**Kick-off: 48-channel probe card blank**

Wafer test floors need a probe card without needles. Plugged in instead of a working card, it shows what their meters, cables and socket leak by themselves. Probe shops will also fit needles to it. We expect to sell 1,000 a year, in lots of one or two hundred.

**It must fit**
- A card-edge socket with 2 x 24 contacts at 0.156 in (3.96 mm) pitch, for cards 1.57 ± 0.2 mm thick. The slot is 99.06 mm wide and has no key. All 48 contacts are channels.
- Holder rails for a 114.3 ± 0.25 mm card, bearing on the outer 5 mm of its wafer side.
- A needle ring that needs a 25.4 mm opening, centred 168.9 ± 0.5 mm from the tip in the socket.
- A prober that passes nothing wider than the slot within 100 mm of the tip, and has 80 mm of room behind the opening's centre.

**It must do**
- Leak no more than 50 pA from any channel at 5 V, once clean and dry.
- Carry 0.5 A out on one channel and back on another, with under 0.5 ohm from socket to probe point.
- Let a technician re-route any channel, and ground or decouple it within 35 mm of the opening's rim, with an iron and wire up to AWG 22 (0.64 mm).
- Come out by gloved hand without a tool. The socket takes up to 50 N to enter and 30 N to leave.
- Show which way up it goes, and say that it is a reference card.

**Surroundings**
Clean-room air at 20 to 75 °C. Users wash it in alcohol and water and dry it at 80 °C. The wafer passes close below, so nothing may shed or stand more than 0.5 mm below the wafer side.

**Maker**
A small circuit-board shop. Its bevelling cutter stops 1.5 mm past the outermost finger copper, and it keeps copper 0.5 mm from routed edges.

**Design reasoning**

**What 50 pA asks for**

The leakage figure is the hard one. I set the acceptance limit at 30 pA, so that a card has something in hand when it leaves us. That means 5 V / 30 pA = 167 gigaohm from one channel to everything else. No layout reaches that on a dirty board, so I need wide gaps, few materials and a shape that can be washed.

The other loads are small: 50 N pushing the card in, 30 N pulling it out, and half an ampere.

**One flat board**

I measure from the opening's centre, with the socket toward minus y. The tip is then at y = -168.9. A plain rectangle 114.3 wide would suit the rails but not the 99.06 mm passage, so the board steps down to a tongue 98.6 wide. That leaves 0.23 mm a side in the slot. The shoulder is at y = -65, which makes the tongue 103.9 long against the 100 required. Its root corners have a 0.8 mm radius.

For the laminate I weigh polyimide-glass against FR4. Polyimide stands more heat, but 80 °C doesn't call for it, and it takes up more water, which is the wrong trade at picoamps. I choose high-Tg FR4, rated to 130 °C or more, in the stock 1.6 mm thickness that the socket accepts.

The tongue must not buckle as it goes in. As a pinned strut it holds π² × 20,000 MPa × 33.7 mm⁴ / (104 mm)², about 600 N. That is ample against 50 N, so I add no stiffener.

**Getting 48 channels past the opening**

Each channel runs from a finger through a patch field to a plated hole on a ring around the opening, and ends in a land on the wafer side. Tracks to the far side of the ring must pass between it and the board's edge. With all of them on one face, up to fourteen would share a side. Spread from x = 43.1 to 54.5, they would sit 0.88 mm apart, with gaps of 0.38 between 0.5 mm tracks. Using both faces leaves at most seven a side on each, about 1.9 apart on top with gaps of 1.4. For leakage that settles it: upper contacts feed the top tracks and lower contacts the underside. The lower lanes stop 5 mm from the edge, which keeps copper off the strips that the rails bear on.

Track width follows from resistance. The longest track is about 190 mm. In 35 µm copper 0.5 mm wide, that is 1.72e-5 ohm·mm × 190 / (0.5 × 0.035), or 0.19 ohm. With the finger and land it comes to about 0.21 ohm, and 0.25 at 75 °C.

**Re-routing and guarding**

Switches or plug-in jumpers would make re-routing quicker, but each adds a body that leaks and traps flux. Plated holes do the job with an iron. Every channel gets four: a pair toward the tester and a pair toward the probe, joined by a straight link with 11 mm between pads. The technician cuts the link and solders wire between the spare holes. This gives 192 holes in eight rows of 24. The two sets of columns are staggered by half a pitch, so each link passes between the other set's pads.

The ring adds 48 signal holes at 37.5 mm radius. Another 48 lie at 40 mm, staggered by half a step and tied to a copper annulus 69.8 across, which serves as the guard. From a signal hole to the nearest guard hole is 3.6 mm, which a short wire or a small capacitor can bridge. All 288 holes are 0.9 mm, so one drill size serves and AWG 22 wire fits.

On the underside, 48 radial lands 1.3 wide run from 34 mm radius in to 14.5. At their inner ends the gap between neighbours is still 0.6 mm. The opening has a bare wall, and the annulus stops 0.6 short of it, which respects the shop's 0.5 mm rule and keeps guard copper out of the probes' way.

**The end that meets the socket**

The fingers are 2.3 wide at 3.96 pitch, 24 a face. Bar a 0.5 mm chamfer at the root, they keep at least that width for 75.7 mm, back to the edge of the mask. Compared with a 0.5 mm track over that length, this saves about 0.06 ohm. It also costs something, as the check shows.

The socket's springs need a lead-in. I bevel both faces at 30° over 0.9 mm, which leaves a nose of 0.56. At 45° the same length would cut right through the thickness. The gold stops 0.3 mm short of the bevel, clear of the cutter.

That cutter stops 1.5 mm past the outermost finger copper. The outer fingers end at x = 46.7, so it would stop at 48.2 and leave a full-thickness lug 1.1 wide at each corner of the tongue. I flare the two outer lower fingers outward by 1.2 over their last 4 mm. The cutter then reaches 49.4 and runs out past the edge at 49.3.

**Pulling it out, and telling which way up**

A screwed-on handle means more pieces and crevices that hold wash water. A 16 mm hole at y = 57.2 is meant for a gloved fingertip and leaves a 7.2 mm web to the end of the board. Taken as a simply supported beam, the web sees 30 N × 16 / 4 = 120 N·mm on a section modulus of 13.8 mm³, or 9 MPa. FR4 bears hundreds.

The socket has no key and no spare contact, so I print a white index bar, 2 by 0.5 mm, beside channel 1's first patch hole. That face goes up.

The reference marking is a bought label, 92 by 9 mm, in laminated polyester tape. Ink in the board's artwork would mark every blank as a reference, including those that go to probe shops for needles.

**Making and assembling it**

At 1,000 a year in small lots, ordinary board work needs no hard tooling. The shop drills and plates the holes, images and etches the copper, and adds black mask. Fingers get hard gold over nickel, because they are wiped at each insertion; the other open copper gets immersion gold over nickel. Then the outline, opening and pull hole are routed, and the tongue is bevelled.

After a test of every net for continuity and shorts, forty holes are filled by hand with SAC305 solder: 36 in the patch field and four in the signal ring. Each fill has a 0.5 mm dome on top and ends flush beneath. The card is then washed, baked and measured for leakage. The label goes on last, so it traps no flux or water from these steps. Users will wash it again, so samples must be remeasured with the label on.

**Check against the brief**

- **Socket:** met at nominal. Thickness 1.6, tongue 98.6, 48 fingers at 3.96 pitch. The thickness over the gold is to be gauged.
- **Rails, opening and tip distance:** met at nominal: 114.3, 25.4 and 168.9. Routing must hold the tolerances.
- **Room:** met. The tongue is 103.9 long, and the board ends 72.4 behind the opening's centre, where 80 is free.
- **Leakage:** to be tested on every washed card, and on samples at 75 °C, where laminate leaks more. Along the bare fingers, two gaps 1.66 wide and 75.7 long make 91 squares in parallel, so the surface there alone needs 167 gigaohm × 91, about 15 teraohm per square. A fingerprint can spoil that. FR4 isn't sure to reach it even when clean; if samples miss, the fingers must narrow behind the socket to widen their gaps.
- **Resistance and current:** 0.25 ohm hot by calculation, to be confirmed. At 0.5 A a channel loses 0.06 W.
- **Re-routing and grounding:** re-routing is met. Grounding and decoupling are met only once the guard is strapped to a grounded channel, which uses that channel up. The guard pads end 28.2 mm from the opening's rim. At the four filled ring holes, the solder must be melted out before a wire goes in.
- **Removal:** strength is met. Comfort on a 1.6 mm edge at 30 N is to be tried. So is the fit of large gloved fingertips, which may need a wider hole.
- **Wafer side:** height is met as designed, with only thin copper, mask and plating there, under 0.1 mm against 0.5, and the solder plugs flush. Shedding isn't shown: bare routed edges can lose glass dust, so a way to clean or seal them must be set. Solder must be inspected for drips, and the ends of added wires trimmed.
- **Heat and washing:** the laminate meets it. The label's adhesive is to be tested.
- **Way up and marking:** the index bar shows the way up only to a user who knows its meaning, and nothing prevents a mistake. The label gives room for the marking; its wording is still to be set, and must name both the reference card and the upper face. Blanks for needles go without that label, so "this side up" must also be printed on the board beside the bar. The card also seats upside down, which swaps the channels.
- **Shop limits:** met at nominal, by the flare and the 0.6 mm rim. Each has only 0.1 mm in hand, so the first lot is to be inspected for lugs at the tongue's corners.

Three more weak spots stay open. Long fingers facing each other through the board make a capacitor: 8.85e-12 × 4.5 × 174e-6 / 1.6e-3 = 4.3 pF. I estimate up to 7 pF for the whole channel pair, which slows low-current readings; the buyer must say how much delay the tests allow. The guard floats until the user straps it to a channel, since no contact is free for it; I have yet to ask the buyer whether a channel can be spared. And the label overhangs the pull hole's near rim by 1.7 mm. The finger pulls on the far rim, but bare adhesive faces the wafer side, so the label must change to 6 mm tape and move from y = 46.4 to 45, which centres it in the 8.4 mm between guard pads and hole.

design.py (build123d, millimetres) builds the pieces and their assembly, and ends with product, the parts list, where each made piece names the folder of its shop programs. Its other words: bodies: what moves as one, the first standing still; joins: how the copies of a body hold; order: each copy with the way it comes from, and how far; part_of: the larger machine; in_place: wound, tied or threaded where it sits; yearly: how many are made in a year; spec: the ratings, loads, sizes and flows of such a product.

FILE: design.py
"""Probe card blank: 4.5 in wide, 48 channels, extra-long tongue, no needles."""
from math import radians, tan

from build123d import *


# Outline; the origin is the aperture's centre on the wafer side
WIDTH = 114.3  # rails of a 4.5 in card holder
RAIL_W = 5  # copper-free strips of the wafer side that slide on the rails
LENGTH = 241.3
THICK = 1.6  # stock laminate for a 0.062 in card-edge socket
TIP_Y = -168.9
END_Y = TIP_Y + LENGTH
SHOULDER_Y = -65
TONGUE_W = 98.6  # for the 3.9 in slot of a 2 x 24 card-edge socket
CORNER_R = 0.5
ROOT_R = 0.8
BEVEL_ANGLE = 30  # lead-in for the socket's springs
BEVEL_L = 0.9
NOSE_T = THICK - 2 * BEVEL_L * tan(radians(BEVEL_ANGLE))
APERTURE_D = 25.4  # 1 in opening for a needle ring or blades; its wall is bare laminate
PULL_D, PULL_Y = 16, 57.2

# Fingers: card-edge socket, 2 x 24 contacts at 0.156 in
COLUMNS = 24
PITCH = 0.156 * IN
FINGER_W = 2.3
FINGER_ROOT_Y = -92  # the mask ends here
SET_BACK = 0.3  # the gold ends clear of the bevel's cutter
ROOT_CHAMFER = 0.5
FLARE_W, FLARE_L = 1.2, 4  # the bevel is cut as wide as the fingers; the outer lower two flare to run it out
NUMBERS = [str(n + 1) for n in range(COLUMNS)]  # lower contacts
LETTERS = [*"ABCDEFHJKLMNPRSTUVWXYZ", "AA", "BB"]  # upper contacts, from the right
CHANNELS = [name for pair in zip(NUMBERS, LETTERS) for name in pair]

# Plated holes
HOLE_D, PAD_D = 0.9, 1.7
PATCH_Y = -63.5  # first row of the patch field
ROW_PITCH = 2.54
BANK_PITCH = 6 * ROW_PITCH  # from a probe-side pair of holes to its tester-side pair
SIGNAL_R, GUARD_R = 37.5, 40
STEP = 360 / len(CHANNELS)

# Copper
ANNULUS_D = 69.8  # guard plane; it reaches no finger until the user straps it to a channel
RIM_W = 0.6  # bare laminate between the annulus and the routed aperture
TRACK_W = 0.5
LAND_W, LAND_IN_R, LAND_OUT_R = 1.3, 14.5, 34  # for needle tails or blades
JOG_Y = -88.7  # tracks step aside to their fingers
FAN_Y = -58.4  # tracks spread to their lanes
TURN_R = 41  # near tracks turn in to their holes
TOP_LANES = (43.1, 54.5)  # far tracks pass beside the ring, at these x for holes at 0 and 90 degrees
LOWER_LANES = (42, WIDTH / 2 - RAIL_W - TRACK_W / 2)
BENDS = {  # angle of a far hole: y where its track leaves the lane, y where it runs inward
    -7.5: (-7.5, -5.2), 7.5: (3.2, 5.2), 22.5: (9.9, 15.8), 37.5: (12, 25.3),
    52.5: (13, 33.5), 67.5: (15.2, 39.6), 82.5: (17.4, 43),
    0: (-1, 0), 15: (8, 10.6), 30: (12.5, 20.6), 45: (14.5, 29.6),
    60: (16, 36.6), 75: (18.5, 41.4), 90: (21, 44.5),
}

# Solder in the inner probe-side patch hole of these channels, and in four ring holes
PATCH_FILLED = [*NUMBERS[:5], *NUMBERS[7:17], *NUMBERS[19:], *"ABCDJKLMPRSTXYZ", "AA"]
RING_FILLED = "EHUW"
DOME_H = 0.5

# Index bar beside the first patch hole of channel 1: the card has no key, and goes in with this face up
INDEX_AT, INDEX_L, INDEX_W = (48.4, -61.8), 2, 0.5

# Label
LABEL_L, LABEL_W, LABEL_Y = 92, 9, 46.4
LABEL_T = 0.1

TEST_VOLTS, LEAKAGE_PA = 5, 30  # the most that a channel may leak to the others and the guard, washed and baked


def finger_x(channel):
    return ((COLUMNS - 1) / 2 - CHANNELS.index(channel) // 2) * PITCH


def patch_holes(channel):
    """A channel's four patch holes, from the probe side to the tester side."""
    if channel in NUMBERS:
        x, y = finger_x(channel) + PITCH / 4, PATCH_Y
    else:
        x, y = finger_x(channel) - PITCH / 4, PATCH_Y - 2 * ROW_PITCH
    return [(x, y - bank - row) for bank in (0, BANK_PITCH) for row in (0, ROW_PITCH)]


def ring_angle(channel):
    """The channels follow one another clockwise from the pull hole."""
    return 90 - (CHANNELS.index(channel) + 1) * STEP


def polar(radius, angle):
    point = Vector(radius, 0).rotate(Axis.Z, angle)
    return point.X, point.Y


def make_card():
    with BuildPart() as card:
        with BuildSketch() as outline:
            with Locations((0, SHOULDER_Y)):
                Rectangle(WIDTH, END_Y - SHOULDER_Y, align=(Align.CENTER, Align.MIN))
                Rectangle(TONGUE_W, SHOULDER_Y - TIP_Y, align=(Align.CENTER, Align.MAX))
            fillet(outline.vertices().group_by(Axis.Y)[1].sort_by(Axis.X)[1:3], ROOT_R)
            for end in (0, -1):
                fillet(outline.vertices().group_by(Axis.Y)[end], CORNER_R)
            Circle(APERTURE_D / 2, mode=Mode.SUBTRACT)
            with Locations((0, PULL_Y)):
                Circle(PULL_D / 2, mode=Mode.SUBTRACT)
        extrude(amount=THICK)

        with BuildSketch(Plane.YZ):
            with Locations((TIP_Y, THICK / 2)):
                Polygon((0, THICK / 2), (0, NOSE_T / 2), (BEVEL_L, THICK / 2), align=None)
                Polygon((0, -THICK / 2), (BEVEL_L, -THICK / 2), (0, -NOSE_T / 2), align=None)
        extrude(amount=WIDTH / 2, both=True, mode=Mode.SUBTRACT)

        with BuildSketch():
            with Locations([hole for channel in CHANNELS for hole in patch_holes(channel)]):
                Circle(HOLE_D / 2)
            with PolarLocations(SIGNAL_R, len(CHANNELS)):
                Circle(HOLE_D / 2)
            with PolarLocations(GUARD_R, len(CHANNELS), start_angle=STEP / 2):
                Circle(HOLE_D / 2)
        extrude(amount=THICK, mode=Mode.SUBTRACT)
    return card.part


def make_label():
    with BuildPart() as label:
        with BuildSketch():
            Rectangle(LABEL_L, LABEL_W)
        extrude(amount=LABEL_T)
    return label.part


def make_solder_fill():
    """A dome on the upper pad, and a plug down the barrel."""
    with BuildPart() as fill:
        with BuildSketch(Plane.XZ):
            with BuildLine():
                Polyline((0, DOME_H), (0, -THICK), (HOLE_D / 2, -THICK), (HOLE_D / 2, 0), (PAD_D / 2, 0))
                TangentArc((0, DOME_H), (PAD_D / 2, 0), tangent=(1, 0))
            make_face()
        revolve(axis=Axis.Z)
    return fill.part


FILLS = [patch_holes(channel)[1] for channel in PATCH_FILLED]
FILLS += [polar(SIGNAL_R, ring_angle(channel)) for channel in RING_FILLED]
FILL_NAMES = [f"Solder fill-{n + 1}" for n in range(len(FILLS))]

if __name__ == "__main__":
    solder_fill = make_solder_fill()
    assembly = Compound(children=[
        Location((0, 0, 0)) * make_card(),  # Card-1
        *[Location((x, y, THICK)) * solder_fill for x, y in FILLS],  # Solder fill
        Location((0, LABEL_Y, THICK)) * make_label(),  # Label-1
    ])

product = {
    "name": "Probe card blank, 48 channels",
    "yearly": 1000,
    "part_of": "wafer prober",  # its rails, clamps and socket hold the card in use
    "pieces": {
        "Card": {"folder": "card", "material": "FR4", "finish": "#77706d plastic"},  # glass epoxy, with black mask and gold pads
        "Label": {"bought": "laminated adhesive label tape 9 mm", "material": "PET", "finish": "white plastic", "grams": 0.11},
        "Solder fill": {"bought": "solder wire SAC305", "material": "tin-silver-copper solder", "finish": "tin", "grams": 0.012},
    },
    "bodies": {"card": ["Card-1", "Label-1", *FILL_NAMES]},
    "joins": [
        ["Label-1", "Card-1", "glue"],  # the tape's own adhesive
        *[[name, "Card-1", "solder"] for name in FILL_NAMES],
    ],
    "order": [
        {"put": ["Card-1"]},
        {"put": FILL_NAMES, "in_place": "poured"},  # wire melted in with an iron, then washed and baked
        {"put": ["Label-1"], "from": [0, 0, 1], "travel": 10},
    ],
    "spec": {
        "size": [WIDTH, LENGTH, None],
        "grams": 77,
        "mates": [
            ["Card-1", "card edge 2 x 24, 0.156 in pitch", [0, TIP_Y, THICK / 2], [0, -1, 0]],
            ["Card-1", "4.5 in probe card holder", [0, SHOULDER_Y, THICK / 2], [0, -1, 0]],
        ],
        "volts": TEST_VOLTS,
        "leakage_pA": LEAKAGE_PA,
        "range_c": [15, 85],
    },
}
